**Background**
Sewer operators must survey their pipes on film, and people can't enter small ones. A network operator with its own survey vans needs a tethered pipe inspection crawler with a pan-and-tilt zoom camera. It runs the machines daily and repairs them in its own depot.

**Goals**
- Work in round pipes of 200 to 600 mm bore, with the camera within a tenth of the bore of the pipe's centre.
- View the wall square-on all round, and look back to at least 120° from straight ahead. Give a second view rearward for reversing.
- Drive at 20 m/min or more, and haul 200 m of tether (50 g/m) along a level pipe.
- Keep the camera's height if power fails.
- A dead crawler must come out when its tether is pulled.
- A depot fitter changes worn treads and drive seals with hand tools, without dismantling the chassis.

**Constraints**
- Length up to 650 mm with its tether connection, to turn from a manhole into the pipe. Mass up to 14 kg.
- Existing reel: 48 V DC, 6 A breaker; the crawler may draw 130 W at rated load. The tether's plug has an M22 x 1.5 nut.
- Recovery pull on the tether connection: 2,200 N. It is lowered level on an 8 mm rope; each lifting point takes 300 N upward.
- Sewage, grit and silt; IP68. A slow leak must show before water does harm.
- 150 crawlers a year. Works cost up to EUR 9,000, and tooling up to EUR 15,000 in all.
- The maker has machining, sheet metal, paint and electronics assembly, and regular suppliers for castings, mouldings, forgings, gears, heat treatment and plating.

## Design

**What the pipe fixes**

1. **Envelope.** The 200 mm pipe sets the section. With 86 mm tyres whose crowns stand 56 mm off the centre plane, the pipe's centre lies about 77 mm above the tyres' lowest line and its crown at 177 mm. The folded camera's axis is at 87 mm, 10 mm above centre. The head swings inside a sphere of 73 mm radius, so it clears the wall by about 17 mm.

2. **Lift stroke.** In a 600 mm pipe the centre is 294 mm up. A tenth of the bore allows 60 mm below that, so the camera must reach 234 mm, a stroke of 147 mm.

**Six wheels on two motors**

3. **Wheels, not tracks.** A flat track bears on its edge in a round pipe, and its open rollers and tensioner are more for the depot to mend. Three axles 144 mm apart carry rounded tyres.

4. **All wheels driven.** The head hangs far forward, so the centre of mass lies an estimated 66 mm behind the front axle. Driving the rear wheels alone would waste most of the weight. Each side has its own drive, which also steers.

5. **Motors lengthwise.** A 30 W gear motor of 22 mm diameter is 66 mm long and can't lie across a 64 mm body. One motor a side lies along it, with a 44:1 gearhead and a 15:30 bevel pair to the rear axle. Module 1 gears of 36 teeth link the axles. Three idlers fill each 144 mm pitch, and an odd number keeps all wheels of a side turning the same way.

6. **Pull and speed.** 33 mN m x 44 x 0.78 x 2 x 0.95 gives just over 2.1 N m a side, or 98 N at both sides' tyres. I allow 14 N for seals and idlers, which leaves 84 N. The tether needs 200 m x 0.05 kg/m x 9.81 x 0.5 = 49 N. Speed is 8000 / 88 = 91 rpm, or 24.5 m/min.

**Raising the camera under a low crown**

7. **Parallel links, not a column.** A single-stage column with 147 mm of stroke and 40 mm of guide stands 187 mm tall, above the 177 mm crown. Two pairs of 160 mm stainless links fold flat and keep the camera level. From 2.5° to 86.5° they lift it 153 mm, and draw it back 150 mm. A 92 mm lift block would leave the head 19 mm ahead of the front axle, where the crawler's nose and front wheels hide part of the pipe's floor. The block is 122 mm long and holds the head 49 mm ahead, 6 mm beyond the tyres' 43 mm.

8. **Worm drive and gas spring.** The 4.0 kg camera unit loads the links with 4.0 x 9.81 x 0.16 = 6.3 N m when folded. A 350 N gas spring on a 9 mm arm takes 3.1 N m of it. A 15 W motor with a 104:1 gearhead and a 20:1 worm gives 10 N m. A tolerance ring slips at 12 N m, so a hand or a knock doesn't break teeth. At slip the worm's thrust is 12 / 0.015 = 800 N, which two angular-contact bearings take instead of the gearhead.

**Aiming the camera**

9. **Endless roll, then tilt.** Roll on a slip ring reaches every clock position without winding a cable. Tilt runs 137° each way to a fixed stop, because its lead does wind.

10. **One small motor type for both.** A 3 W, 256:1 gear motor gives 0.7 N m at the tilt. The head's weight needs 0.12 N m and a friction brake 0.24 N m. The brake keeps the head from falling through the gears' play when the roll turns it over.

**Keeping sewage out and gas in**

11. **Pressurised housings.** Chassis and camera unit are filled with dry gas at 0.5 bar, and a pressure sensor in each shows a leak. Wheel and roll seals have two opposed lips on hardened 420 stainless lands. Grease-packed gaps outside them keep grit away.

12. **Seals reached from outside.** Each axle seal sits in the outer face of its side plate. With the wheel and its key off, it comes out past the axle.

**Pull, power and leads**

13. **Straight load paths.** The stainless tether socket is screwed to the chassis by four M4: 2,200 / (4 x 8.8 mm²) = 63 MPa. A post on each side plate forms a 9 x 12.5 mm rope eye abreast of the centre of mass. A still longer lift block would move both forward, and the rope has only 2.5 mm left to the front tyres.

14. **Boards near their loads.** The main board converts 48 V to 12 V and drives the lift. Others sit by the drive motors, in the lift block, in the fork and behind the lamps, so few cores cross the moving joints. A 4 mm lead crosses the lift in two bows held by a clip on one link. In the head, a 3.2 mm lead coils beside the zoom module to share out the tilt.

**Making 150 a year**

- Housings, fork and head: milled 6061-T6. Dies for so many housings would break the EUR 15,000 tooling limit. Sand castings would still need every seat machined, and could leak gas through pores.
- Tyres: NBR, pressed in a mould, the main piece of tooling.
- Shafts, sleeves and tether socket: turned stainless; 420 for axles, roll shaft and trunnions, 303 elsewhere.
- Wheel gears: hobbed and case-hardened 16MnCr5. Roll and tilt gears: bronze, driven by 42CrMo4 pinions and idlers.
- Links: laser-cut 304 plate. Camera cradle: laser-cut and bent 5052.
- Bought: gear motors, bevel pairs, worm wheel, bearings, seals, gas spring, slip ring, modem, cameras, lasers, sapphire windows and warning plate.

**Assembly and repair**

1. Press gear and bearings onto each axle on the bench; slide the axles in and close both sides.
2. Fit boards and drive motors from above, and the tether socket from behind.
3. Bond the warning plate to the deck, build worm drive, shafts and gas spring onto it, plug its leads and close the chassis.
4. Build lift block, roll unit, head and fork; join them to the deck with the links.
5. Plug the lift lead, close the block, fit the wheels, fill with gas and test for leaks.

For a tyre, undo one M5 screw to draw the wheel, then four M4 screws to free its hub disc.

**Check against the brief**

- Pipes of 200 to 600 mm: met. The camera is 10 mm above centre in the smallest and 55 mm below in the largest; 20 and 60 mm are allowed.
- View: looking back is met, 137° for 120°, and a rear camera serves reversing. Square-on all round is met: even at full height the camera's axis passes 49 - 43 = 6 mm ahead of the front tyres. Looking down from there, its window is 186 mm above the floor and 143 mm above the tyres' foremost point, so beside them the floor shows from 6 x 186 / 143 = 8 mm behind the axis forward. The crawler hides what lies further back until it reverses.
- Speed: 24.5 m/min on the tyres' crowns, and about 21 in the 200 mm pipe, where they run on a radius of about 37 mm. That meets 20 m/min if 48 V reaches the crawler. The voltage left after 200 m of tether must be worked out, and the gearhead ratio lowered if it's too little.
- Hauling 200 m: the motors have enough pull. Grip is to be tested, since 49 N needs a friction of 0.42 under 12 kg.
- Height held without power: to be tested. The worm's 4.8° lead angle locks only if greased friction stays above 0.08.
- Rolling out dead: the wheels have no brakes, but the force to turn the gearheads backward is to be tested.
- Tyres by hand tools: met. Axle seals: reached without opening the chassis, but pulling them from their press fit is to be tested; the chassis is refilled with gas afterwards.
- Length: met to the socket's end, 599 mm of 650 mm, or 616 mm with the head swinging; the plug behind it has 34 mm left, to be checked. Mass: met, about 12 kg of 14 kg, estimated.
- Supply: 2.6 A x 48 V = 125 W of 130 W with every motor running, on estimated currents, so to be measured; if it's over, the lift must wait while driving. The 4.5 A peak is below the 6 A breaker.
- M22 x 1.5 plug: met.
- Recovery pull: met at the screws, 63 MPa, and the socket's neck, 2,200 / 98 mm² = 22 MPa; stainless yields near 200 MPa. If the head itself jams, links and roll bearings carry the pull; to be tested. The rear bearing alone would take 2.2 kN endwise, above the usual limit for so light a bearing, a quarter of its 3.7 kN static rating, so a stronger one is needed first.
- Lifting points: 300 N on three M3 screws is 20 MPa in shear; the whole post, and that the crawler hangs level, are to be tested.
- IP68 and leak warning: to be tested, at a depth and time that the buyer must name.
- Tooling and works cost: not costed; both must be priced against EUR 15,000 and EUR 9,000 before release. Milling, bought drives and one motor type for both head axes serve them.

Trade-offs: a knock of 350 N at the camera's face brings the roll bearings to their static limit, and the link bushes are untested for it; if the buyer expects harder knocks, the bearings must stand further apart. Only gearhead friction holds the roll. The tilt gears have about half a degree of play, and their hexagon and gearhead add to it. The lamps are limited to 10 W by what the sealed head sheds. Explosion protection isn't covered, yet sewers can hold methane: the manual and a warning plate on the deck limit the crawler to sewers measured free of explosive gas before and during each survey. Whether the buyer can work within that, or needs an explosion-protected crawler, is still to be asked.

design.py (build123d, millimetres) builds the pieces and their assembly, and ends with product, the parts list, where each made piece names the folder of its shop programs. Its other words: bodies: what moves as one, the first standing still; joins: how the copies of a body hold; joints: a tree, each at 0 in the pose drawn; stops: copies that meet at the end of a range; loops: pins that close a linkage; couples: gears, screws, belts and cables; rolls: how it runs on the floor; cables: drawn only; order: each copy with the way it comes from, and how far; show: about six seconds of the product at work; along: threaded on before the wire is fixed; yearly: how many are made in a year; spec: the ratings, loads, sizes and flows of such a product; drives: what moves each axis; tools: tool points with their payload. Part 1 of 4:

FILE: design.py
"""Six-wheel sewer inspection crawler with a parallel lift and a pan-and-tilt zoom head.

x runs rearward from the front axle, z up from the floor. A piece that sits on a flank has its own z
outward from the centre plane. The pieces of the fork and the head have their origin on the tilt axis.
"""
from functools import cache
from math import acos, asin, atan, atan2, ceil, cos, degrees, hypot, pi, radians, sin, sqrt, tan

from build123d import *


SIDES = (-1, 1)  # left, right
CUT = Mode.SUBTRACT

# Metric screws: pitch, clearance hole, socket head, key. All but the wheel screws go in with medium threadlocker.
PITCH = {2: 0.4, 2.5: 0.45, 3: 0.5, 4: 0.7, 5: 0.8, 6: 1.0, 8: 1.0, 10: 1.0}
CLEARANCE = {2: 2.4, 2.5: 2.9, 3: 3.4, 4: 4.5, 5: 5.5, 6: 6.6}
SOCKET_HEAD = {2: 3.8, 2.5: 4.5, 3: 5.5, 4: 7, 5: 8.5, 6: 10}
HEX_KEY = {2: 1.5, 2.5: 2, 3: 2.5, 4: 3, 5: 4, 6: 5}
SUNK_HEAD = 2.24  # ISO 10642: head over thread

# Seals and fits
CORD, GROOVE_W, GROOVE_DEEP = 1.5, 2.0, 1.15  # O-rings, squeezed 23 %
LEAD_IN = 0.4
RUN, SLIP, TIGHT = 0.05, 0.03, 0.025  # play of running and slip fits, interference of ground press fits
END_PLAY = 0.1  # of a shaft between the shoulders of its two bearings
BACKLASH, SNUG, BEARING_FIT = 0.1, 0.02, 0.01  # the seats of pins, and of pressed outer rings (M7), are so much under size
GLASS_PLAY, TYRE_STRETCH = 0.25, 1.2  # a glass floats on its O-ring; a tyre is moulded under size

# Ball bearings: bore, outside, width
AXLE_BEARING, IDLER_BEARING, PINION_BEARING = (12, 24, 6), (8, 19, 6), (12, 21, 5)  # 6901, 698, 6801
WORM_BEARING, ROLL_BEARING, TILT_BEARING = (12, 24, 6), (20, 37, 9), (15, 24, 5)  # 7901, 6904, 6802
CONTACT_ANGLE = 15  # of the 7901
AXLE_SEAT, CARRIER_BORE = AXLE_BEARING[1] + BEARING_FIT, WORM_BEARING[1] + BEARING_FIT  # H7: these outer rings stand still under their load, and slide in

# Seals of the shafts, which run on hardened and ground lands
AXLE_SEAL, ROLL_SEAL = (12, 22, 7), (25, 37, 7)  # shaft, outside, width
X_RING, X_GROOVE, X_SEAT = (15.6, 1.78), (18.2, 1.9), 42.2  # bore and cord, squeezed 10 %; the groove's diameter and width, and where it begins

# Wheels
TYRE_R, TYRE_IN, CROWN, HUB_FACE = 43, 46, 56, 75
TREADS, TREAD_R, TREAD_ARC = 20, 3.3, 35
HUB_D, RIM_D, RIM_IN, WEB = 49, 44, 47, (50, 69)
HUB_BOSS_D, HUB_BOSS_END, HUB_DISH_RING, HUB_DISH_R, HUB_SCREW_R = 14, 81, 9.1, 2, 18
AXLE_Z, AXLE_PITCH = TYRE_R, 144
AXLES = [k * AXLE_PITCH for k in range(3)]
WHEEL_TURN = {-1: (0, 40, 50), 1: (0, 40, 230)}
AXLE_D, AXLE_END, WHEEL_KEY_AT = AXLE_BEARING[0], 71, 62.5
WHEEL_SEAT_D, WHEEL_SEAT, RIM_RECESS = 11, 55.4, 32  # the seal's lips pass clear of the wheel's keyseat
GEAR_SEAT_D, AXLE_TAP = 15, (5, 11)
WHEEL_SCREW_SEAT, WEDGE_WASHER_T = 74, 1.8
FLUTES, FLUTE_D, FLUTE_DEEP, FLUTE_START = 8, 10, 2.5, 59  # they key the tyre to the rim
GEAR_KEY, WHEEL_KEY = (3, 6, 1.8, 1.4), (3, 12, 1.8, 1.4)  # DIN 6885 A: width, length, depth in shaft and hub

# Gear trains and drive motors
TRAIN_M, TRAIN_TEETH = 1, 36
TRAIN_PITCH = TRAIN_M * TRAIN_TEETH
IDLERS = [x + k * TRAIN_PITCH for x in AXLES[:2] for k in (1, 2, 3)]
IDLER_PIN, IDLER_HOLE = (8, 14), 16
BEVEL_M, BEVEL_TEETH, BEVEL_FACE = 1, (15, 30), 5
BEVEL_BACK, BEVEL_BORE, BEVEL_HUB, BEVEL_SET = 22, 10, (18, 9), 13
BEVEL_KEY, BEVEL_KEY_AT, BEVEL_KEY_TURN = (3, 10, 1.8, 1.4), 15.5, 90 - WHEEL_TURN[-1][2]
MOTOR_KEY, MOTOR_KEY_AT = (2, 10, 1.2, 1), 11
MOTOR_D, MOTOR_SHAFT, MOTOR_PILOT, MOTOR_SCREW_R = 22, (6, 17), 10, 8.5
MOTOR_Y, MOTOR_FACE, DRIVE_MOTOR_L, LIFT_MOTOR_L = 11.5, 258, 66, 72
BRACKET_T, BRACKET_TOP, BRACKET_FOOT, BRACKET_SCREWS = 6, 56, 5, (281, 295)
PINION_PLATE = (MOTOR_FACE + BRACKET_T, 272)
PINION_SCREWS, PINION_DOWELS = (33, 53), [(-18.5, 30.5), (18.5, 30.5)]

# Chassis
NOSE, NOSE_CROWN, TAIL, BELLY, SILL = -41, 8, 318, 13, 73
BODY_HALF, PLATE_SEAT, PLATE_OUT, SEAL_BOSS_OUT = 32, 37, 45, 54
LEDGE_Z, LEDGE = 60, 0.5
GEAR_ROOM, GEAR_ROOM_R = 40, 19.6
BAY, BAY_HALF, BAY_FLOOR, BAY_R = (53, 307), 23, 22, 8.5
WELL_HALF, WELL_FLOOR, WELL_END, NOTCH_END = 25, 56, 44, -14
RAMP_END, RAMP_ANGLE = 14, 27
KEYSEATS = [(GEAR_KEY, GEAR_SEAT_D, (BODY_HALF + GEAR_ROOM) / 2), (WHEEL_KEY, WHEEL_SEAT_D, WHEEL_KEY_AT)]
GEAR_FACE, COLLAR_END = (BODY_HALF + 0.5, GEAR_ROOM - 0.5), GEAR_ROOM - END_PLAY
PLATE_SCREWS = [(x, AXLE_Z + s * 25.4) for x in (30, 108, 174, 246, 300) for s in SIDES] + [(-30, AXLE_Z)]
RAIL_SCREWS = [(x, z) for x, z in PLATE_SCREWS if x < NOTCH_END or x < WELL_END and z > WELL_FLOOR]  # tapped through the rails, outside the seals
PLATE_DOWELS = [(x, AXLE_Z + 25.8) for x in (66, 196)]
DECK_TOP = 78
DECK_SCREWS = [(x, s * 28.7) for x in (48, 90, 132, 215, 262, 311) for s in SIDES]
WARNING_PLATE, WARNING_AT = (80, 12, 0.5), (260, -17.5)
STRIP_L, STRIP_W, STRIP_H, STRIP_SCREWS = 280, 7, 9, (-120, -65, 65, 120)
POST_X, POST_W, POST_Z, POST_OUT, PAD_OUT, PAD_TOP = 66, 25, (29, 96), 57, 50, 58.5
POST_SCREWS, POST_PIN_Z, POST_WINDOW = [(-8, 54), (8, 54), (0, 33.5)], 85.5, (5, 9)
POST_EDGE = 0.8
POST_RELIEF = 0.3  # the post seats on its pad alone, and stands so far off the flank
ROPE_EYE, ROPE_EYE_Z, ROPE_BEND = 9, (37.5, 50), 3  # its depth, its ends and the radius under the rope
SOCKET_Z, SOCKET_SCREW_R, SOCKET_SPIGOT = 45, 15.5, 18
GLAND_AT, GLAND_M, GLAND_HIGH, VALVE_AT, VALVE_M = (217, 17.5), 10, 10, (245, 17.5), 8
STUD_L, COLLAR_W, COLLAR_T = 5, 3, 2  # gland and valves have a collar with an O-ring under it

# Boards: length, width, screw holes
BOARD_T = 1.6
MAIN_BOARD = (112, 42, [(x, y) for x in (-51, 0, 51) for y in (-17, 17)])
DRIVE_BOARD = (82, 42, [(x, y) for x in (-37, 37) for y in (-17, 17)])
AXIS_BOARD = (40, 22, [(-17, -1.5), (17, -1.5)])
FORK_BOARD = (56, 14, [(-24, 0), (24, 0)])  # a ring: outside, bore
MAIN_BOARD_X, DRIVE_BOARD_X, SPACER, FORK_SPACER = 111, 211, 2, 3

# Lift
LINK, LOWER_HALF, FOLDED, LIFT_RANGE = 160, 7.5, 2.5, 84
LOWER_REAR, STAGGER = (160, 82), (38, 11.5)  # the rear pivots lie where the links give a stroke of 152
UPPER_REAR = (LOWER_REAR[0] + STAGGER[0], LOWER_REAR[1] + STAGGER[1])
LOWER_FRONT, UPPER_FRONT = [(x - LINK * cos(radians(FOLDED)), z + LINK * sin(radians(FOLDED))) for x, z in (LOWER_REAR, UPPER_REAR)]
BOSS_OUT, BOSS_D, LINK_T, LINK_PLAY = 33, 16, 4, 0.2
SLEEVE_D, SLEEVE_HEAD, LINK_EYE = 9, 5, 11
SLEEVE_L = SLEEVE_HEAD + LINK_T + 2 * LINK_PLAY
LOWER_IN, UPPER_IN = BOSS_OUT + LINK_PLAY, BOSS_OUT + SLEEVE_HEAD + LINK_PLAY
SHAFT_D, SHAFT_SQUARE, SHAFT_TAP, BUSH_D, BUSH_L = 12, 8, (4, 9), 14, 10
SHAFT_CORD, SHAFT_GLAND = 1.3, 1.8  # an O-ring behind each bush of the lift shaft, squeezed 21 %
SHAFT_CONE = (1.9, 15)  # length and angle of the lead-in for those O-rings
CLUTCH_D, CLUTCH_RING, CLUTCH_GRIP = (18.5, 20), (-11.5, 4.5), 0.04  # the tolerance ring's diameters and ends
WHEEL_HUB, CLUTCH_COLLAR, CLUTCH_PIN = 13.5, 24, 9.8
STOP_PIN, STOP_ARM, RAISED = (6, 16), 15, radians(FOLDED + LIFT_RANGE)
STOP_GAP = LOWER_HALF + STOP_PIN[0] / 2
LIFT_STOP = (LOWER_REAR[0] - STOP_ARM * cos(RAISED) + STOP_GAP * sin(RAISED), LOWER_REAR[1] + STOP_ARM * sin(RAISED) + STOP_GAP * cos(RAISED))
KNOB_D, KNOB_T, KNOB_AT = 33, 7, (-92.5, 15)
HUMP, HUMP_TOP, LUG_IN = (139, 182), 103, 22
WORM_M, WORM_D, WHEEL_TEETH, WORM_HALF, WHEEL_HALF = 1.5, 18, 20, 12, 6
WORM_ROOT, WORM_TIP, WORM_BORE_DEEP = WORM_D - 2.5 * WORM_M, WORM_D + 2 * WORM_M, 13.5
WHEEL_D, WHEEL_ROOM = 34, 18
WORM_ANGLE = degrees(atan(WORM_M / WORM_D))
WORM_LEAD = pi * WORM_M / cos(radians(WORM_ANGLE))
WORM_Z = LOWER_REAR[1] - (WORM_D + WORM_M * WHEEL_TEETH) / 2
CARRIER, CARRIER_FLOOR, ADAPTER_T, ADAPTER_SCREW = (-28, 24), 2.5, 5, 11.5
WORM_SHIM = 0.3  # picked 0.01 over the gap, so that the motor adapter preloads both bearings
WORM_SEATS = (CARRIER[0] + WORM_SHIM, 15)
WORM_JOURNAL = WORM_BEARING[0] + BEARING_FIT  # m5
WORM_KEYWAY_END, WORM_RELIEF, WORM_TURN = -15.8, 3, FOLDED * WHEEL_TEETH  # the keyway runs out in a cross hole
CARRIER_SCREWS = [(x, y) for x in (-14, 14) for y in (-18.5, 18.5)]
LEVER_R, LEVER_PIN, SPRING_LUG, SPRING_PIN = 13, 15, (280, 82.5), 6
TROUGH_START, TROUGH_HALF, KEEL = 186.5, 9, 3
LEVER_TIP = (UPPER_REAR[0] + LEVER_R * cos(radians(45)), UPPER_REAR[1] - LEVER_R * sin(radians(45)))
SPRING_L = hypot(SPRING_LUG[0] - LEVER_TIP[0], SPRING_LUG[1] - LEVER_TIP[1])

# Lift block and rear module
BLOCK, BLOCK_HALF, BLOCK_Z, BLOCK_LID_T = (-54, 68), 24, (56, 119.5), 5  # so long that the raised head looks down ahead of the front tyres
BLOCK_EDGE = 1.2
BLOCK_STEP = (35, 81)  # it swings clear of the well's round corners
BLOCK_ROOM, BLOCK_ROOM_HALF, BLOCK_FLOOR, BLOCK_SHELF = (-48, 58), 12.5, 65, (16, 89)
BLOCK_LID_SCREWS = [(x, s * 17.1) for x in (-41, -11, 21, 52) for s in SIDES]
BEACON_X, BEACON = 44, (44, 28, 5.6)
BEACON_LEAD, BLOCK_BOARD_X, OUTLET_AT, BLOCK_VALVE_AT = (54.5, 6), 36.5, (8, 109.5), (-13, 105)
OUTLET_SPIGOT, OUTLET_HEAD, OUTLET_ROOM = (11, 6), (13, 8.5), (6.5, 7)  # diameter, and how far each reaches from the flank
OUTLET_EAR, OUTLET_EAR_T, OUTLET_SCREWS = 7, 2, [(-9.5, 0), (9.5, 0)]
OUTLET_AIM, OUTLET_MOUTH = 55, 4.6  # the lead leaves so many degrees below the rearward, so far off the flank
NECK_END, NECK_D, NECK_Z, NECK_STEP, NECK_RISE, NECK_BLEND = 101, 44, 109, 18, 1.8, 4
MODULE_END, MODULE_HALF, MODULE_Z, MODULE_COVER_T = 148, 24, (104, 137), 3
MODULE_BOLT = (9, 112)
MODULE_MID = sum(MODULE_Z) / 2
MODULE_SCREWS = [(y, MODULE_MID + z) for y in (-20.3, 20.3) for z in (-7, 7)]

# Roll and tilt
ROLL_Z, TILT_X, TILT_NOW = 87, -199, -2.5
ROLL_FACE, HOUSING_SPIGOT, HOUSING_FLANGE_T = -75, 42, 5
ROLL_NOSE, ROLL_SEATS, ROLL_BORE = (44, 10), (-2, 17), 12.5  # the housing's nose and how far it reaches into the flange
HOUSING_SCREWS = [(z, y) for z in (-25, 25) for y in (-17.5, 17.5)]
ROLL_HEX, TILT_HEX, GAS_WAY = 17, 13, 12
HEAD_M, PINION_TEETH, HEAD_TEETH, HEAD_FACE = 0.8, 17, 40, 4
PINION_L, PINION_SET = 8.6, 6.4
TILT_THINNING, ROLL_THINNING = 0.025, 0.05  # of the teeth: backlash 0.05 in each tilt mesh, 0.075 in the roll's
PINION_GAP, HEAD_GEAR_GAP = HEAD_M * (PINION_TEETH + HEAD_TEETH) / 2, HEAD_M * HEAD_TEETH
SERVO_D, SERVO_L, SERVO_SHAFT, SERVO_PILOT, SERVO_SCREW_R = 16, 56, (4, 13), 6, 6
ROLL_MOTOR_X, ROLL_GEAR_X, ROLL_FOOT_SCREWS = -34, -47, [(-25, -10.2), (-25, 10.2)]
ROLL_MOTOR_Z, ROLL_WALL, ROLL_PINION_TURN = ROLL_Z + PINION_GAP, 4, 8 * 360 / PINION_TEETH
TILT_RANGE, TILT_PIN, TILT_PIN_R, TILT_LUG_R = 137, (4, 8), 15.5, 17.3  # to each side, from stop to stop
TILT_STOP_T, BRAKE_WASHER = 2, (24.2, 30, 1)
BRAKE_SPRING, BRAKE_FREE, BRAKE_FITTED, BRAKE_BACKING = (12.2, 18, 0.25), 3.3, 1.5, (12.1, 18, 0.5)  # a crest-to-crest wave spring, 70 N as fitted
BRAKE_TURNS, BRAKE_WAVES, BRAKE_BITE = 4, 3.5, 0.15  # its turns, the waves of each, and how far it is drawn into each seat
TILT_IDLERS, TILT_IDLER_BORE = (HEAD_GEAR_GAP, 2 * HEAD_GEAR_GAP), 8
TILT_MOTOR_X, TILT_MOTOR_SEAT, TILT_GEAR_IN = TILT_IDLERS[1] + PINION_GAP, 46, 50.4
TILT_GEAR_OUT, TILT_STOP_OUT = TILT_GEAR_IN + HEAD_FACE, TILT_GEAR_IN + TILT_STOP_T
TILT_HEX_ENDS = (TILT_GEAR_OUT - 1, TILT_STOP_OUT - 0.1)  # left, clear of the brake's spring, and right
TILT_CLIPS = (TILT_GEAR_OUT + BRAKE_FITTED + BRAKE_BACKING[2], TILT_STOP_OUT)  # where the left and the right circlip bear
FLANGE_D, FLANGE_SCREW_R, SHAFT_FLANGE, SHAFT_SCREW_R = 86, 38.2, (40, 9), 14

# Fork
FORK, FORK_HALF, FORK_EAR, FORK_CROWN = (61, 101), 41.5, 47.5, 50
FORK_SCOOP, FORK_ROOM_D, FORK_ROOM_FLOOR = 74, 64, 77.5
ARM_OUT, ARM_R, COVER_R, COVER_HALF = 50, 32, 62.5, 36.5
COVER_SET_BACK, DOME_TIP, DOME_END, DOME_OVER, COVER_BEVEL = 3, 52.5, 7, 0.5, (5, 3.5)
EAR_SCREWS = [(x, s * 41.8) for x in (66.5, 89) for s in SIDES]
COVER_SCREWS = [(x, s * y) for x, y in ((-4, 27.3), (46, 30), (91.5, 30)) for s in SIDES]
EAR_SEAT, COVER_SEAT = 44, 52
ARM_DOWELS = [(78, -33), (78, 33)]
FLANGE_WEB, LEAD_HOLE = 4, 14
COVER_ROOFS, LEAD_CHANNEL = (55.5, 59.5, 60.8), (-4, 28, 9)  # over the gears, the pinion and the lead's bend; that channel's ends and width

# Head
FACE, FACE_T, SEAM, HEAD_BACK = -54, 4.5, -14, 41
HEAD_R, HEAD_HALF, HEAD_BLEND = 51.5, 41, 26
FRONT_WALL, HEAD_REAR, HEAD_EDGE = -38.5, (29, 40), 2
BACK_FLAT, BACK_RIB, BACK_SINK = 13.5, 17, 1.5  # a sunk flat above and below: its half width, where the ribs begin, its depth
WINDOW_D, WINDOW_GLASS, LAMP_D, LAMP_GLASS = 46, (50, 3), 11, (16, 2)
WINDOW_DISH, LASER_GLASS = (57, 2.5), (10, LAMP_GLASS[1])
WINDOW_SEAT, LAMP_SEAT = WINDOW_GLASS[1] + GLASS_PLAY, LAMP_GLASS[1] + GLASS_PLAY
LAMPS = [(a * 31, b * 26) for a in SIDES for b in SIDES]
LASERS = [(-36.5, 0), (36.5, 0)]
LED_BOARD, LAMP_DEEP, LAMP_WIRES, LAMP_WIRES_OFF = (10, 1.6), 8.5, 2.5, 3.7  # each LED lies on the floor of its pocket, beside a hole for its wires
LASER, LASER_ROOM, HOLDER_T, HOLDER_EDGE, HOLDER_GAP = (4, 8), (5, 5), 4, 3, 0.7
HOLDER_SCREWS, HOLDER_NOTCH = [(0, -7), (0, 7), (-9.5, 0)], (23, 11)  # the lamp board's notch: where it begins, and its half width
FACE_SCREWS = [(a * z, b * y) for z, y in ((41.3, 21), (42, 10.8), (25, 35.5), (29.5, 11.2), (17.3, 30.2)) for a in SIDES for b in SIDES]
BACK_SCREWS = [(a * 46, b * 9) for a in SIDES for b in SIDES]
LAMP_BOARD_SCREWS = [(a * 8, b * 30) for a in SIDES for b in SIDES]
TRUNNION_FLANGE, TRUNNION_SCREW_R, TRUNNION_BORE, TRUNNION_TIP = (27, 3.5), 10.8, 9.5, 1.8
BACK_WALL, GROMMET_BORE, GROMMET_L, GROMMET_FLANGE = 3.5, 8, 14, (12, 0.8)
ZOOM, ZOOM_X, ZOOM_SCREWS = (52, 38, 42), -23, (-8, 20)
CRADLE_T, CRADLE_W, CRADLE_FOOT, CRADLE_SCREWS = 2, 30, 34, [(-28.6, -8), (-28.6, 8)]

# Leads and their P-clips: bore, outside, from the screw to the lead, width, screw
LIFT_LEAD, HEAD_LEAD, BEND, CLIP_T = 4, 3.2, 3.2, 0.8  # BEND: the least radius, in diameters
LIFT_CLIP, HEAD_CLIP = (LIFT_LEAD, 8, 9, 10, 5), (HEAD_LEAD, 4.8, 5.5, 6, 2)
LIFT_CLIP_TURN, LIFT_CLIP_SPACER = 60, 5
ARM_CLIP_X, COIL_Y, BACK_CLIP_Z, CLIP_TAP = 36, 21.6, -8, 4
TRUNNION_LEAD_X, CHANNEL_LEAD_Y, HEAD_LOOP_Z, ZOOM_LOOP_Z = -2, 58.5, -31, 26


# ---------------------------------------------------------------- places

def flank(side, x=0, z=0, out=0, turn=0):
    """On the left (-1) or right (1) flank: own z points outward, own x rearward."""
    return Location(Plane((x, side * out, z), x_dir=(1, 0, 0), z_dir=(0, side, 0))) * Rot(0, 0, turn)


def lengthwise(x, z=0, way=1, y=0, turn=0):
    """Own z points rearward (1) or forward (-1), own x up."""
    return Location(Plane((x, y, z), x_dir=(0, 0, 1), z_dir=(way, 0, 0))) * Rot(0, 0, turn)


def under(x, y, z):
    return Location((x, y, z), (180, 0, 0))


def spots(place, points):
    return [place * Pos(*p) for p in points]


def circle_of(r, count=4, start=45):
    return [(r * cos(radians(start + 360 * k / count)), r * sin(radians(start + 360 * k / count))) for k in range(count)]


def radial(r, z, turn=0):
    """On a round face, own z pointing away from the axis."""
    return Rot(0, 0, turn) * Location((r, 0, z), (0, 90, 0))


def lamp_places(x):
    """In the head, looking forward; own x points to the nearer flank."""
    return [lengthwise(x, z, -1, y, 90 if y > 0 else -90) for z, y in LAMPS]


def laser_places(x):
    """In the head, looking rearward; own x points away from the lens."""
    return [lengthwise(x, z, 1, y, 0 if z > 0 else 180) for z, y in LASERS]


def clip_loop(clip):
    """The middle of a P-clip's loop, from its screw."""
    return Pos(0, -clip[2], clip[1] / 2)


ARM_CLIP = Pos(ARM_CLIP_X, HEAD_CLIP[2], ARM_OUT)
BACK_CLIP = lengthwise(CRADLE_FOOT, BACK_CLIP_Z, -1, COIL_Y - HEAD_CLIP[2], 180)
LINK_CLIP = flank(-1, *UPPER_REAR, LIFT_CLIP_SPACER - UPPER_IN, -FOLDED) * Pos(*KNOB_AT) * Rot(0, 0, LIFT_CLIP_TURN)
OUTLET_HOLE = radial(OUTLET_HEAD[0] / 2, OUTLET_MOUTH, OUTLET_AIM)


# ---------------------------------------------------------------- sketches and features

def panel(x0, x1, y0, y1, r=0, grow=0):
    """A rectangle with corners of radius r, grown all round."""
    with BuildSketch(mode=Mode.PRIVATE) as s:
        with Locations(((x0 + x1) / 2, (y0 + y1) / 2)):
            w, h = x1 - x0 + 2 * grow, y1 - y0 + 2 * grow
            if not r:
                Rectangle(w, h)
            elif abs(2 * (r + grow) - min(w, h)) < 1e-6:
                Circle(w / 2) if abs(w - h) < 1e-6 else SlotOverall(max(w, h), min(w, h), rotation=90 * (h > w))
            else:
                RectangleRounded(w, h, r + grow)
    return s.sketch


def disc(d, grow=0):
    return panel(-d / 2, d / 2, -d / 2, d / 2, d / 2, grow)


def outline(*points):
    """A closed outline. (x, y, r) rounds that corner; ("via", x, y) bends the edge to the next point into an arc."""
    with BuildSketch(mode=Mode.PRIVATE) as s:
        with BuildLine():
            last, via = points[0][:2], None
            for p in (*points[1:], points[0]):
                if p[0] == "via":
                    via = p[1:]
                    continue
                ThreePointArc(last, via, p[:2]) if via else Line(last, p[:2])
                last, via = p[:2], None
        make_face()
        for x, y, r in (p for p in points if len(p) == 3 and p[0] != "via"):
            fillet(s.vertices().sort_by_distance((x, y, 0))[0], r)
    return s.sketch


def prism(sketch, start, end, place=Location(), mode=Mode.ADD):
    """Extrudes a sketch from start to end along the place's z."""
    extrude(place * Pos(0, 0, start) * sketch, end - start, dir=Plane(place).z_dir, mode=mode)


ACROSS = flank(-1)  # a sketch in x and z, extruded to both flanks
ENDWISE = lengthwise(0)  # a sketch in z and -y, extruded along x


def round_body(*points):
    """A solid of revolution about z through (diameter, z); a third number chamfers that corner."""
    corners = [Vector(p[0] / 2, 0, p[1]) for p in points]
    path = []
    for k, (p, corner) in enumerate(zip(points, corners)):
        near = (corners[k - 1], corners[(k + 1) % len(corners)])
        path += [corner + (n - corner).normalized() * p[2] for n in near] if len(p) > 2 else [corner]
    return Solid.revolve(Face(Wire.make_polygon(path)), 360, Axis.Z)


def turned(*points, at=(Location(),), mode=Mode.ADD):
    with Locations(*at):
        add(round_body(*points), mode=mode)


def sleeve(bore, outside, start, end, edge=0):
    """The profile of a plain ring or, without a bore, of a pin."""
    e = (edge,) if edge else ()
    inner = e if bore else ()
    return [(bore, start, *inner), (outside, start, *e), (outside, end, *e), (bore, end, *inner)]


def bored(at, *steps, lead_in=0):
    """Stepped holes from each place down its z: (diameter, depth) of each step."""
    points, top = [(0, 0)], 0
    for d, depth in steps:
        points += [(d, -top), (d, -depth)]
        top = depth
    if lead_in:
        points[1:2] = [(steps[0][0] + 2 * lead_in, 0), (steps[0][0], -lead_in)]
    turned(*points, (0, -top), at=at, mode=CUT)


def tapped(at, size, depth, through=False):
    """Tapped holes; a blind one is drilled two pitches deeper."""
    bored(at, (size, depth), *([] if through else [(size - PITCH[size], depth + 2 * PITCH[size])]))


def reamed(at, d, depth, lead_in=0):
    """Blind dowel holes, drilled a little deeper than the reamer goes."""
    bored(at, (d, depth + 0.2), (round(d, 1) - 0.2, depth + 0.8), lead_in=lead_in)


def counterbored(at, size, sunk, depth):
    bored(at, (SOCKET_HEAD[size] + 0.5, sunk), (CLEARANCE[size], depth))


def countersunk(at, size, depth, sunk=0):
    bored(at, (CLEARANCE[size], depth), lead_in=(SUNK_HEAD * size + 2 * sunk - CLEARANCE[size]) / 2)


def groove(path, place):
    """An O-ring groove in the face at that place; path(grow) is its centre line."""
    prism(path(GROOVE_W / 2) - path(-GROOVE_W / 2), -GROOVE_DEEP, 0, place, CUT)


def ring_groove(d, z):
    """The four corners of an O-ring groove centred at z in a shaft of diameter d."""
    root = d - 2 * GROOVE_DEEP
    return [(d, z - GROOVE_W / 2), (root, z - GROOVE_W / 2), (root, z + GROOVE_W / 2), (d, z + GROOVE_W / 2)]


def keyway(key, bore, start, end):
    prism(panel(0, bore / 2 + key[3], -key[0] / 2, key[0] / 2), start, end, mode=CUT)


def keyseat(key, d, z, turn=0):
    wide, length, deep, _ = key
    prism(panel(-length / 2, length / 2, -wide / 2, wide / 2, wide / 2), -deep, 1, radial(d / 2, z, turn), CUT)


def flats(section, d, start, end):
    """Mills a shaft of diameter d down to a section."""
    prism(disc(d + 2) - section, start, end, mode=CUT)


def hexagon(across):
    with BuildSketch(mode=Mode.PRIVATE) as s:
        RegularPolygon(across / 2, 6, major_radius=False)
    return s.sketch


def square(across):
    return panel(-across / 2, across / 2, -across / 2, across / 2)


def half_tooth(m, teeth, r, backlash=BACKLASH):
    """Half the angle that an involute tooth of 20 degrees spans at radius r."""
    pitch_r, involute = m * teeth / 2, lambda a: tan(a) - a
    base_r = pitch_r * cos(radians(20))
    return (pi * m / 2 - backlash) / (2 * pitch_r) + involute(radians(20)) - involute(acos(min(base_r / r, 1)))


def gear_teeth(m, teeth, backlash=BACKLASH):
    """The outline of a spur gear, with a tooth on +x."""
    pitch_r = m * teeth / 2
    root, tip = pitch_r - 1.25 * m, pitch_r + m
    foot = max(root, pitch_r * cos(radians(20)))
    edges = []
    for k in range(teeth):
        def at(r, way, mid=2 * pi * k / teeth):
            a = mid + way * half_tooth(m, teeth, r, backlash)
            return Vector(r * cos(a), r * sin(a))
        for way in SIDES:
            edges.append(Edge.make_three_point_arc(at(foot, way), at((2 * foot + tip) / 3 + 0.1 * m, way), at(tip, way)))
            if foot > root:
                edges.append(Edge.make_line(at(root, way), at(foot, way)))
        edges.append(Edge.make_three_point_arc(at(tip, -1), at(tip, 0), at(tip, 1)))
        edges.append(Edge.make_line(at(root, 1), at(root, -1, 2 * pi * (k + 1) / teeth)))
    return Face(Wire(edges))


def bay_path(grow):
    return panel(*BAY, -BAY_HALF, BAY_HALF, BAY_R, 2 + grow)


def gear_room(grow):
    return panel(-GEAR_ROOM_R, AXLES[2] + GEAR_ROOM_R, -GEAR_ROOM_R, GEAR_ROOM_R, GEAR_ROOM_R, grow)


def plate_path(grow):
    return gear_room(2 + grow)


def gland_path(grow):
    return disc(GLAND_M + 2.5, grow)


def valve_path(grow):
    return disc(VALVE_M + 2.5, grow)


def block_path(grow):
    return panel(*BLOCK_ROOM, -BLOCK_ROOM_HALF, BLOCK_ROOM_HALF, 6.5, 1.7 + grow)


def neck_path(grow):
    return panel(-4.8, 4.8, -14, 14, 4.8, grow)


def module_room(grow):
    return panel(-11.5, 11.5, -15, 15, 4.5, grow)


def module_path(grow):
    return module_room(1.9 + grow)


def flange_path(grow):
    return disc(FORK_ROOM_D + 4.6, grow)


def port_path(grow):
    return disc(SERVO_D + 6, grow)


def cover_path(grow):
    return panel(-20.5, FORK[1] - 2.6, -20.5, 20.5, 15, grow)


def trunnion_path(grow):
    return disc(TRUNNION_BORE + 4.1, grow)


def window_path(grow):
    return disc(WINDOW_D, grow)


def head_section(r, half, high, blend):
    """A circle with flats on its sides, in z and y."""
    with BuildSketch(mode=Mode.PRIVATE) as s:
        Circle(r)
        Rectangle(2 * high, 2 * half, mode=Mode.INTERSECT)
        fillet([v for v in s.vertices() if abs(v.Y) > 1], blend)
    return s.sketch


def head_outline():
    return head_section(HEAD_R, HEAD_HALF, HEAD_R + 1, HEAD_BLEND)


def head_room(grow):
    return head_section(46.2 + grow, 35.5 + grow, 40 + grow, 6.5 + grow)


def head_path(grow):
    return head_room(1.9 + grow)


# ---------------------------------------------------------------- chassis

def chassis_outline():
    run, drop = NOSE_CROWN - NOSE, SILL - 38
    r = (run ** 2 + drop ** 2) / (2 * drop)
    return outline((NOSE, 25.5), (NOSE + 12, BELLY), (TAIL - 10, BELLY), (TAIL, BELLY + 10), (TAIL, SILL), (NOSE_CROWN, SILL), ("via", NOSE_CROWN - r / 2, SILL - r + r * cos(pi / 6)), (NOSE, SILL - drop))


def post_outline():
    half, (low, top) = POST_W / 2, POST_Z
    return outline((-7, low, 2), (7, low, 2), (half, 52), (half, top, 2.5), (-half, top, 2.5), (-half, 52))


def rope_eye():
    """The way of the lowering rope through a post and its pad."""
    half, (low, top) = POST_W / 2, ROPE_EYE_Z
    return panel(-POST_W, POST_W, low, top + ROPE_BEND) - panel(-half, half, top, POST_Z[1], ROPE_BEND)


def board_posts():
    return [(x0 + x, y) for x0, board in ((MAIN_BOARD_X, MAIN_BOARD), (DRIVE_BOARD_X, DRIVE_BOARD)) for x, y in board[2]]


def make_chassis():
    with BuildPart() as p:
        prism(chassis_outline(), -BODY_HALF, BODY_HALF, ACROSS)
        # The well that the lift block folds into, between two rails
        prism(panel(NOSE - 20, WELL_END, -WELL_HALF, WELL_HALF, 6.5), WELL_FLOOR, SILL, mode=CUT)
        prism(panel(NOSE - 20, NOTCH_END, -WELL_HALF, WELL_HALF, BAY_R), BELLY, SILL, mode=CUT)
        # Between the rails the belly rises to the front, to ride over silt
        prism(panel(-30, 0, -WELL_HALF, WELL_HALF, 6), -20, 60, Location((RAMP_END, 0, BELLY), (0, RAMP_ANGLE, 0)) * lengthwise(0, way=-1), CUT)
        # Motor bay
        prism(panel(*BAY, -BAY_HALF, BAY_HALF, BAY_R), BAY_FLOOR, SILL, mode=CUT)
        tapped([Pos(x, y, BAY_FLOOR) for x, y in board_posts()], 2.5, 5.5)
        tapped([Pos(x, 0, BAY_FLOOR) for x in BRACKET_SCREWS], 3, 6)
        groove(bay_path, Pos(0, 0, SILL))
        tapped([Pos(x, y, SILL) for x, y in DECK_SCREWS], 3, 6)
        # Bearing seats, idler pins and fixings of the side plates
        wide = AXLE_BEARING[2]
        for s in SIDES:
            bored([flank(s, x, AXLE_Z, BODY_HALF) for x in AXLES[:2]], (AXLE_SEAT, wide), (18, wide + 1), lead_in=LEAD_IN)
            bored([flank(s, AXLES[2], AXLE_Z, BODY_HALF)], (AXLE_SEAT, wide), (18, BODY_HALF - BAY_HALF), lead_in=LEAD_IN)
            reamed([flank(s, x, AXLE_Z, BODY_HALF) for x in IDLERS], IDLER_PIN[0] - SNUG, 6, LEAD_IN)
            tapped([flank(s, *at, BODY_HALF) for at in PLATE_SCREWS if at not in RAIL_SCREWS], 3, 5.8)
            tapped([flank(s, *at, BODY_HALF) for at in RAIL_SCREWS], 3, BODY_HALF - WELL_HALF, through=True)
            reamed([flank(s, x, z, BODY_HALF) for x, z in PLATE_DOWELS], 4 - SNUG, 4)
        # Tether socket
        bored([lengthwise(TAIL, SOCKET_Z)], (SOCKET_SPIGOT, TAIL - BAY[1]), lead_in=LEAD_IN)
        tapped(spots(lengthwise(TAIL, SOCKET_Z), circle_of(SOCKET_SCREW_R)), 4, 7.2)
    return p.part


def make_left_side_plate():
    wide = AXLE_BEARING[2]
    with BuildPart() as p:
        prism(chassis_outline(), BODY_HALF, PLATE_OUT, ACROSS)
        # The lower edge is bevelled to clear the pipe's wall
        prism(outline((BELLY, PLATE_OUT - 7), (BELLY + 12, PLATE_OUT), (BELLY, PLATE_OUT)), NOSE, TAIL, ENDWISE, CUT)
        prism(panel(NOSE, TAIL, LEDGE_Z, SILL), PLATE_OUT - LEDGE, PLATE_OUT, ACROSS, CUT)
        turned(*sleeve(0, RIM_RECESS - 1, PLATE_OUT, SEAL_BOSS_OUT), at=[flank(-1, x, AXLE_Z) for x in AXLES])
        prism((post_outline() & panel(-POST_W, POST_W, 0, PAD_TOP)) - rope_eye(), PLATE_OUT, PAD_OUT, flank(-1, POST_X))
        # Gear room, bearing seats and seal seats
        prism(gear_room(0), BODY_HALF, GEAR_ROOM, flank(-1, 0, AXLE_Z), CUT)
        groove(plate_path, flank(1, 0, AXLE_Z, -BODY_HALF))
        bored([flank(1, x, AXLE_Z, -GEAR_ROOM) for x in AXLES], (AXLE_SEAT, wide), (18, wide + 1), lead_in=LEAD_IN)
        bored([flank(-1, x, AXLE_Z, SEAL_BOSS_OUT) for x in AXLES], AXLE_SEAL[1:], lead_in=LEAD_IN)
        counterbored([flank(-1, x, z, PLATE_OUT) for x, z in PLATE_SCREWS], 3, PLATE_OUT - PLATE_SEAT, PLATE_OUT - BODY_HALF)
        reamed([flank(1, x, z, -BODY_HALF) for x, z in PLATE_DOWELS], 4 + SLIP, 4.5)
        tapped([flank(-1, POST_X + x, z, PAD_OUT) for x, z in POST_SCREWS], 3, 6)
        tapped([Pos(LOWER_REAR[0] + x, STRIP_W / 2 - PLATE_OUT, SILL) for x in STRIP_SCREWS], 2.5, 6)
    return p.part


def make_right_side_plate():
    with BuildPart() as p:
        add(mirror(make_left_side_plate(), Plane.XZ, mode=Mode.PRIVATE))
    return p.part


def make_deck():
    """The chassis' lid, which carries both rear pivots of the lift."""
    end = UPPER_REAR[0] + 10
    with BuildPart() as p:
        prism(panel(WELL_END, TAIL, -BODY_HALF, BODY_HALF, 3), SILL, DECK_TOP)
        prism(outline((HUMP[0], DECK_TOP), (end, DECK_TOP), (end, HUMP_TOP, 9), (HUMP[0], HUMP_TOP, 3)), -BODY_HALF, BODY_HALF, ACROSS)
        prism(panel(HUMP[1], end + 10, -LUG_IN, LUG_IN, 5.5), DECK_TOP, HUMP_TOP, mode=CUT)
        # The gas spring lies in a trough, pinned between two ears
        x, z = SPRING_LUG
        prism(panel(TROUGH_START - 2, x + 11, -TROUGH_HALF - KEEL, TROUGH_HALF + KEEL, 3), SILL - KEEL, SILL)
        prism(outline((x - 6, DECK_TOP), (x + 6, DECK_TOP), (x + 6, z + 5.5, 4.5), (x - 6, z + 5.5, 4.5)), -8, 8, ACROSS)
        prism(panel(TROUGH_START, x - 6, -TROUGH_HALF, TROUGH_HALF, 3.2), SILL, DECK_TOP, mode=CUT)
        prism(panel(x - 12, x + 8, -3, 3, 2.6), SILL, z + 6, mode=CUT)
        bored([flank(-1, x, z, 8)], (SPRING_PIN - SNUG, 16))
        # Room for the worm wheel, seats of the bushes and of the pins that stop the raised links
        prism(panel(LOWER_REAR[0] - WHEEL_ROOM - 1, LOWER_REAR[0] + WHEEL_ROOM + 1, -14, 14, 5.5), SILL, LOWER_REAR[1] + WHEEL_ROOM, mode=CUT)
        for s in SIDES:
            bored([flank(s, *LOWER_REAR, BODY_HALF)], (BUSH_D, BUSH_L + SHAFT_GLAND), (SHAFT_D + 0.2, BODY_HALF - 14), lead_in=LEAD_IN)
            bored([flank(s, *UPPER_REAR, BODY_HALF)], (BUSH_D, BODY_HALF - LUG_IN), lead_in=LEAD_IN)
            reamed([flank(s, *LIFT_STOP, BODY_HALF)], STOP_PIN[0] - SNUG, BODY_HALF + STOP_PIN[1] - LOWER_IN - LINK_T, LEAD_IN)
        tapped([under(LOWER_REAR[0] + x, y, SILL) for x, y in CARRIER_SCREWS], 3, 6)
        bored([Pos(x, y, DECK_TOP) for x, y in DECK_SCREWS], (CLEARANCE[3], DECK_TOP - SILL))
        for at, size in ((GLAND_AT, GLAND_M), (VALVE_AT, VALVE_M)):
            tapped([Pos(*at, DECK_TOP)], size, DECK_TOP - SILL, through=True)
    return p.part


def make_strip():
    half = STRIP_L / 2
    with BuildPart() as p:
        prism(outline((-half, 0), (half, 0), (half, STRIP_H, 7), (-half, STRIP_H, 7)), -STRIP_W / 2, STRIP_W / 2, ACROSS)
        prism(panel(-12, 12, -10, 0.5, 3.5), 0, STRIP_H, mode=CUT)  # clears the lift shaft's screw
        counterbored([Pos(x, 0, STRIP_H) for x in STRIP_SCREWS], 2.5, 4, STRIP_H)
    return p.part


def make_post():
    """Guards the folded lift. With the side plate it forms the eye for a lowering rope of 8 mm, abreast of the centre of mass;
    the rope rises along both its sides, which keeps the crawler level. The screw across its window pins the tongue of an accessory."""
    half, low, (w, h) = POST_W / 2, POST_Z[0], POST_WINDOW
    middle = (PLATE_OUT + POST_OUT) / 2 - 0.5
    with BuildPart() as p:
        prism(post_outline(), PLATE_OUT + POST_RELIEF, POST_OUT)
        chamfer(p.edges().group_by(Axis.Z)[-1], POST_EDGE)
        prism(panel(-half, half, low, PAD_TOP), PLATE_OUT, PAD_OUT, mode=CUT)
        prism(rope_eye(), PLATE_OUT, PLATE_OUT + ROPE_EYE, mode=CUT)
        prism(panel(middle - w / 2, middle + w / 2, -POST_PIN_Z - h / 2, -POST_PIN_Z + h / 2), -half, half, ENDWISE, CUT)
        counterbored([Pos(x, y, POST_OUT) for x, y in POST_SCREWS], 3, 4, POST_OUT - PAD_OUT)
        tapped([Pos(0, POST_PIN_Z, POST_OUT)], 5, POST_OUT - PLATE_OUT, through=True)
    return p.part


def make_motor_bracket():
    """Its toe butts the bay's rear wall, which sets the cone distance of the pinions."""
    face, back, toe, foot = MOTOR_FACE, MOTOR_FACE + BRACKET_T, BAY[1], BAY_FLOOR + BRACKET_FOOT
    with BuildPart() as p:
        prism(panel(face, back, -BAY_HALF + 0.1, BAY_HALF - 0.1), BAY_FLOOR, BRACKET_TOP)
        prism(outline((face, -13), (back, -13), (back, -7, 4.5), (toe, -7, 3), (toe, 7, 3), (back, 7, 4.5), (back, 13), (face, 13)), BAY_FLOOR, foot)
        bored([Pos(x, 0, foot) for x in BRACKET_SCREWS], (CLEARANCE[3], BRACKET_FOOT))
        tapped([Pos(face + BRACKET_T / 2, y, BRACKET_TOP) for y in (-MOTOR_Y, MOTOR_Y)], 2.5, 5.2)
        tapped([lengthwise(back, z) for z in PINION_SCREWS], 3, BRACKET_T, through=True)
        bored([lengthwise(back, z, y=y) for y, z in PINION_DOWELS], (3 - SNUG, BRACKET_T))
        for s in SIDES:
            seat = lengthwise(back, AXLE_Z, y=s * MOTOR_Y)
            bored([seat], (MOTOR_PILOT, BRACKET_T))
            countersunk(spots(seat, circle_of(MOTOR_SCREW_R)), 2.5, BRACKET_T)
    return p.part


def make_pinion_plate():
    """Carries each bevel pinion in a bearing just behind its teeth, so that the gearheads give only torque."""
    (front, rear), (_, seat, wide) = PINION_PLATE, PINION_BEARING
    with BuildPart() as p:
        prism(panel(BAY_FLOOR + BRACKET_FOOT + 0.2, BRACKET_TOP, -BAY_HALF + 0.1, BAY_HALF - 0.1, 1), front, rear, ENDWISE)
        bored([lengthwise(rear, AXLE_Z, y=s * MOTOR_Y) for s in SIDES], (seat - BEARING_FIT, wide), (18, rear - front), lead_in=0.3)
        bored([lengthwise(rear, z) for z in PINION_SCREWS], (CLEARANCE[3], rear - front))
        bored([lengthwise(rear, z, y=y) for y, z in PINION_DOWELS], (3 + SLIP, rear - front))
    return p.part


def make_tether_socket():
    """Takes the tether's plug nut, M22 x 1.5, and with it the pull of the tether."""
    with BuildPart() as p:
        turned((12, -6), (SOCKET_SPIGOT - RUN, -6, 0.6), *ring_groove(SOCKET_SPIGOT - RUN, -3), (SOCKET_SPIGOT - RUN, 0), (40, 0), (40, 4, 0.5), (19.5, 4), (19.5, 8), (22, 8),
               (22, 26, 1.2), (16, 26, 0.5), (16, 2), (12, 2))
        bored(spots(Pos(0, 0, 4), circle_of(SOCKET_SCREW_R)), (CLEARANCE[4], 4))
    return p.part


# ---------------------------------------------------------------- wheels and their gearing

def axle_body(inner_end):
    """An axle from the given profile of its inner end outward. A cone of 20 degrees leads the seal onto its land."""
    seat, wheel = GEAR_SEAT_D + TIGHT, WHEEL_SEAT_D - SLIP
    turned(*inner_end, (AXLE_D, BODY_HALF), (seat, BODY_HALF, 0.3), (seat, COLLAR_END, 0.3), (AXLE_D, COLLAR_END), (AXLE_D, SEAL_BOSS_OUT), (wheel, WHEEL_SEAT), (wheel, AXLE_END, 0.6), (0, AXLE_END))
    tapped([Pos(0, 0, AXLE_END)], *AXLE_TAP)
    for place in KEYSEATS:
        keyseat(*place)


def make_axle():
    start = BODY_HALF - AXLE_BEARING[2]
    with BuildPart() as p:
        axle_body([(0, start), (AXLE_D, start, 0.5)])
    return p.part


def make_drive_axle():
    start = BEVEL_HUB[1]
    with BuildPart() as p:
        axle_body([(0, start), (BEVEL_BORE - SLIP, start, 0.5), (BEVEL_BORE - SLIP, BEVEL_BACK), (AXLE_D, BEVEL_BACK, 0.3)])
        keyseat(BEVEL_KEY, BEVEL_BORE, BEVEL_KEY_AT, BEVEL_KEY_TURN)
    return p.part


def make_axle_gear():
    with BuildPart() as p:
        prism(gear_teeth(TRAIN_M, TRAIN_TEETH), *GEAR_FACE)
        turned((0, BODY_HALF), (GEAR_SEAT_D + 1.8, BODY_HALF), (GEAR_SEAT_D, BODY_HALF + 0.9), (GEAR_SEAT_D, GEAR_ROOM), (0, GEAR_ROOM), mode=CUT)
        keyway(GEAR_KEY, GEAR_SEAT_D, *GEAR_FACE)
    return p.part


def make_idler():
    with BuildPart() as p:
        prism(gear_teeth(TRAIN_M, TRAIN_TEETH), *GEAR_FACE)
        bored([under(0, 0, GEAR_FACE[0])], (IDLER_BEARING[1] - BEARING_FIT, IDLER_BEARING[2]), (IDLER_HOLE, GEAR_FACE[1] - GEAR_FACE[0]), lead_in=LEAD_IN)
    return p.part


def flutes(rim_d):
    return [Pos(*at) * disc(FLUTE_D) for at in circle_of((rim_d + FLUTE_D) / 2 - FLUTE_DEEP, FLUTES, 180 / FLUTES)]


def make_rim():
    """Its recess runs close round the seal's boss and is packed with grease, which keeps grit from the seal."""
    with BuildPart() as p:
        turned((RIM_RECESS, RIM_IN), (HUB_D, RIM_IN, 0.5), (HUB_D, WEB[0]), (RIM_D, WEB[0]), (RIM_D, WEB[1], 0.8), (WHEEL_SEAT_D, WEB[1]), (WHEEL_SEAT_D, WHEEL_SEAT, 0.5), (RIM_RECESS, WHEEL_SEAT))
        for flute in flutes(RIM_D):
            prism(flute, FLUTE_START, WEB[1], mode=CUT)
        keyway(WHEEL_KEY, WHEEL_SEAT_D, WHEEL_SEAT, WEB[1])
        tapped(spots(Pos(0, 0, WEB[1]), circle_of(HUB_SCREW_R, start=0)), 4, 9.5)
    return p.part

def make_hub_disc():
    with BuildPart() as p:
        turned((WHEEL_SEAT_D + RUN, WEB[1], LEAD_IN), (HUB_D, WEB[1]), (HUB_D, HUB_FACE, 0.4), (HUB_BOSS_D, HUB_FACE), (HUB_BOSS_D, HUB_BOSS_END, 0.8), (9.5, HUB_BOSS_END, 0.4), (9.5, WHEEL_SCREW_SEAT),
               (CLEARANCE[5], WHEEL_SCREW_SEAT), (CLEARANCE[5], AXLE_END), (WHEEL_SEAT_D + RUN, AXLE_END))
        with Locations((0, 0, HUB_FACE)):  # a dished ring round the boss
            Torus(HUB_DISH_RING, HUB_DISH_R, mode=CUT)
        counterbored(spots(Pos(0, 0, HUB_FACE), circle_of(HUB_SCREW_R, start=0)), 4, 4.2, HUB_FACE - WEB[1])
    return p.part


def make_tyre():
    hub, rim = (HUB_D - TYRE_STRETCH) / 2, (RIM_D - TYRE_STRETCH) / 2
    section = outline((rim, WEB[0] - 0.2), (hub, WEB[0] - 0.2), (hub, TYRE_IN), (TYRE_R - 10, TYRE_IN), ("via", TYRE_R - 10 + 10 * sin(pi / 4), CROWN - 10 * sin(pi / 4)), (TYRE_R, CROWN),
                      ("via", 40.4, 66.3), (33, 74, 6), (hub, HUB_FACE), (hub, WEB[1] + 0.2), (rim, WEB[1] + 0.2))
    with BuildPart() as p:
        revolve(Plane.XZ * section, Axis.Z)
        for rib in flutes(2 * rim):
            prism(rib, FLUTE_START, WEB[1] + 0.2)
        tread = Plane.XZ * Pos(TYRE_R + 0.5 - TREAD_ARC, CROWN) * Rot(0, 0, -30) * Solid.make_torus(TREAD_ARC, TREAD_R, major_angle=75)
        with PolarLocations(0, TREADS, start_angle=4):
            add(tread, mode=CUT)
    return p.part


# ---------------------------------------------------------------- lift

def link_holes(start):
    """The bush's seat at the front and the square of the shaft at the rear."""
    bored([Pos(-LINK, 0, start + LINK_T)], (LINK_EYE, LINK_T))
    prism(square(SHAFT_SQUARE), start, start + LINK_T, mode=CUT)


def make_lower_link():
    r = LOWER_HALF
    with BuildPart() as p:
        prism(outline((-LINK, r), ("via", -LINK - r, 0), (-LINK, -r), (0, -r), ("via", r, 0), (0, r), (-100, r, 30), (-114, 5.2, 30), (-130, 5.2, 30), (-146, r, 30)), 0, LINK_T)
        link_holes(0)
    return p.part


def make_upper_link():
    x, y = KNOB_AT
    with BuildPart() as p:
        prism(outline((-LINK, 8.5), ("via", -LINK - 8.5, 0), (-LINK, -8.5), (-150, -8, 30), (-108, -1.5, 60), (-44, -5, 60), (0, -8), ("via", 8, 0), (0, 8), (-36, 7, 4), (-41, 13.5, 5), (x + 12, y + 3, 20),
                      (x - 3, y + 8, 7), (x - 13, 10.5, 4), (-149, 9.5, 20)), 0, LINK_T)
        link_holes(0)
        bored([Pos(x, y, LINK_T)], (CLEARANCE[5], LINK_T))
    return p.part


def make_knob():
    """Keeps the folded lift off the pipe's wall, and gives a hand a grip on it."""
    with BuildPart() as p:
        turned((CLEARANCE[5], 0), (KNOB_D, 0, 0.6), (KNOB_D, KNOB_T - 3.5), (KNOB_D - 5, KNOB_T - 0.6), (21, KNOB_T - 0.6), (20, KNOB_T), (15, KNOB_T), (10.5, KNOB_T - 2), (10.5, 2), (CLEARANCE[5], 2))
    return p.part


def make_pivot_sleeve():
    with BuildPart() as p:
        turned((6.2, 0), (SLEEVE_D - RUN, 0, 0.3), (SLEEVE_D - RUN, SLEEVE_L - SLEEVE_HEAD), (14, SLEEVE_L - SLEEVE_HEAD), (14, SLEEVE_L, 0.5), (6.2, SLEEVE_L))
    return p.part


def cross_shaft(shoulder, cone=None):
    """A shaft with a square and a tapped hole at each end. cone: the length and angle of a lead-in behind each square."""
    d, end = SHAFT_D - RUN, shoulder + LINK_T - 0.1
    half = [(d, end, 0.6), (0, end)]
    if cone:
        length, angle = cone
        nose = d - 2 * length * tan(radians(angle))
        half = [(d, shoulder - length), (nose, shoulder), (nose, end, LEAD_IN), (0, end)]
    turned(*[(size, -z, *edge) for size, z, *edge in half[::-1]], *half)
    for s in SIDES:
        flats(square(SHAFT_SQUARE - SLIP), d, *sorted((s * shoulder, s * end)))
    tapped([Pos(0, 0, end), under(0, 0, -end)], *SHAFT_TAP)


def make_lift_shaft():
    """Its squares pass clear through the O-rings, and a cone at each end leads them, greased, onto the journal."""
    with BuildPart() as p:
        cross_shaft(LOWER_IN, SHAFT_CONE)
        bored([radial(SHAFT_D / 2, CLUTCH_PIN, 90)], (4, SHAFT_D), lead_in=0.3)
    return p.part


def make_upper_shaft():
    with BuildPart() as p:
        cross_shaft(UPPER_IN)
        bored([radial(SHAFT_D / 2, LEVER_PIN, 90)], (4, SHAFT_D))
    return p.part


def make_spring_lever():
    tip, half, eye = Rot(0, 0, FOLDED - 45), LUG_IN - 0.2, 5.5
    c = (9 - eye) / LEVER_R  # the ears' edges touch hub and eye
    s = sqrt(1 - c ** 2)
    with BuildPart() as p:
        turned(*sleeve(SHAFT_D, 18, -half, half))
        prism(tip * outline((9 * c, -9 * s), (LEVER_R + eye * c, -eye * s), ("via", LEVER_R + eye, 0), (LEVER_R + eye * c, eye * s), (9 * c, 9 * s)) - disc(SHAFT_D), -8, 8)
        prism(tip * panel(0, 20, -10, 10), -3, 3, mode=CUT)
        bored([tip * Pos(LEVER_R, 0, 8)], (SPRING_PIN - SNUG, 16))
        bored([radial(9, LEVER_PIN, 90)], (4 - SNUG, 18))
    return p.part


def worm_gap(d):
    """The width of the worm's groove at diameter d."""
    return WORM_LEAD / 2 + BACKLASH + (d - WORM_D) * tan(radians(20))


def make_worm():
    """It slides on the key of the gearhead's shaft, so its own bearings take all the thrust."""
    root, tip = WORM_ROOT, WORM_TIP
    d, wide = WORM_JOURNAL, WORM_BEARING[2]
    front, shoulder, rear = WORM_SEATS[0], WORM_SEATS[1], WORM_SEATS[1] + wide
    gap = Face(Wire.make_polygon([(d / 2, 0, s * worm_gap(d) / 2) for d, s in ((root, -1), (tip + 1, -1), (tip + 1, 1), (root, 1))]))
    one_turn = Solid.sweep(gap, Wire([Edge.make_helix(WORM_LEAD, WORM_LEAD, WORM_D / 2)]), is_frenet=True)
    with BuildPart() as p:
        turned((0, front), (d, front, 0.4), (d, front + wide), (14, front + wide), (14, -WORM_HALF), (tip, -WORM_HALF, 1.5), (tip, WORM_HALF, 1.5), (14, WORM_HALF), (14, shoulder), (d, shoulder), (d, rear, 0.4), (0, rear))
        for k in range(-3, 3):
            add(Pos(0, 0, k * WORM_LEAD) * one_turn, mode=CUT)
        bored([under(0, 0, front)], (MOTOR_SHAFT[0] + SLIP, WORM_BORE_DEEP), lead_in=0.3)
        bored([radial(7, WORM_KEYWAY_END)], (WORM_RELIEF, 5))
        keyway(MOTOR_KEY, MOTOR_SHAFT[0], front, WORM_KEYWAY_END)
    return p.part


def make_clutch_hub():
    """Slides onto the lift shaft and is pinned to it. The worm wheel grips it through a tolerance ring, which slips under a hand or a knock."""
    (root, d), (start, end) = CLUTCH_D, CLUTCH_RING
    with BuildPart() as p:
        turned((SHAFT_D, -WHEEL_HUB, LEAD_IN), (d - RUN, -WHEEL_HUB, LEAD_IN), (d - RUN, start), (root, start), (root, end), (d - RUN, end), (d - RUN, WHEEL_HALF), (CLUTCH_COLLAR, WHEEL_HALF),
               (CLUTCH_COLLAR, WHEEL_HUB, LEAD_IN), (SHAFT_D, WHEEL_HUB, LEAD_IN))
        bored([radial(CLUTCH_COLLAR / 2, CLUTCH_PIN, 90)], (4 - SNUG, CLUTCH_COLLAR))
    return p.part


def make_worm_carrier():
    """A closed trough of grease. Its rear wall and the motor adapter each back an angular-contact bearing, for a thrust of 800 N."""
    (front, rear), wide = CARRIER, WORM_BEARING[2]
    top, deep = SILL - WORM_Z, WORM_SEATS[1] + wide - front
    with BuildPart() as p:
        prism(panel(front, rear, -22, 22), -15, top)
        prism(panel(front + wide + 1.5, WORM_SEATS[1], -14, 14, 4.5), CARRIER_FLOOR - 15, top, mode=CUT)
        bored([lengthwise(front, way=-1)], (CARRIER_BORE, deep), (18, deep + 0.5), lead_in=LEAD_IN)
        tapped(spots(lengthwise(front, way=-1), circle_of(ADAPTER_SCREW * sqrt(2))), 3, 5.8)
        bored([under(x, y, -15) for x, y in CARRIER_SCREWS], (CLEARANCE[3], 15 + top))
    return p.part


def make_motor_adapter():
    with BuildPart() as p:
        prism(panel(-14.8, 14.8, -14.8, 14.8, 3), -ADAPTER_T, 0)
        bored([Location()], (18, 0.5), (MOTOR_PILOT, ADAPTER_T))
        counterbored(spots(Location(), circle_of(MOTOR_SCREW_R, start=0)), 2.5, 3, ADAPTER_T)
        bored(spots(Location(), circle_of(ADAPTER_SCREW * sqrt(2))), (CLEARANCE[3], ADAPTER_T))
    return p.part
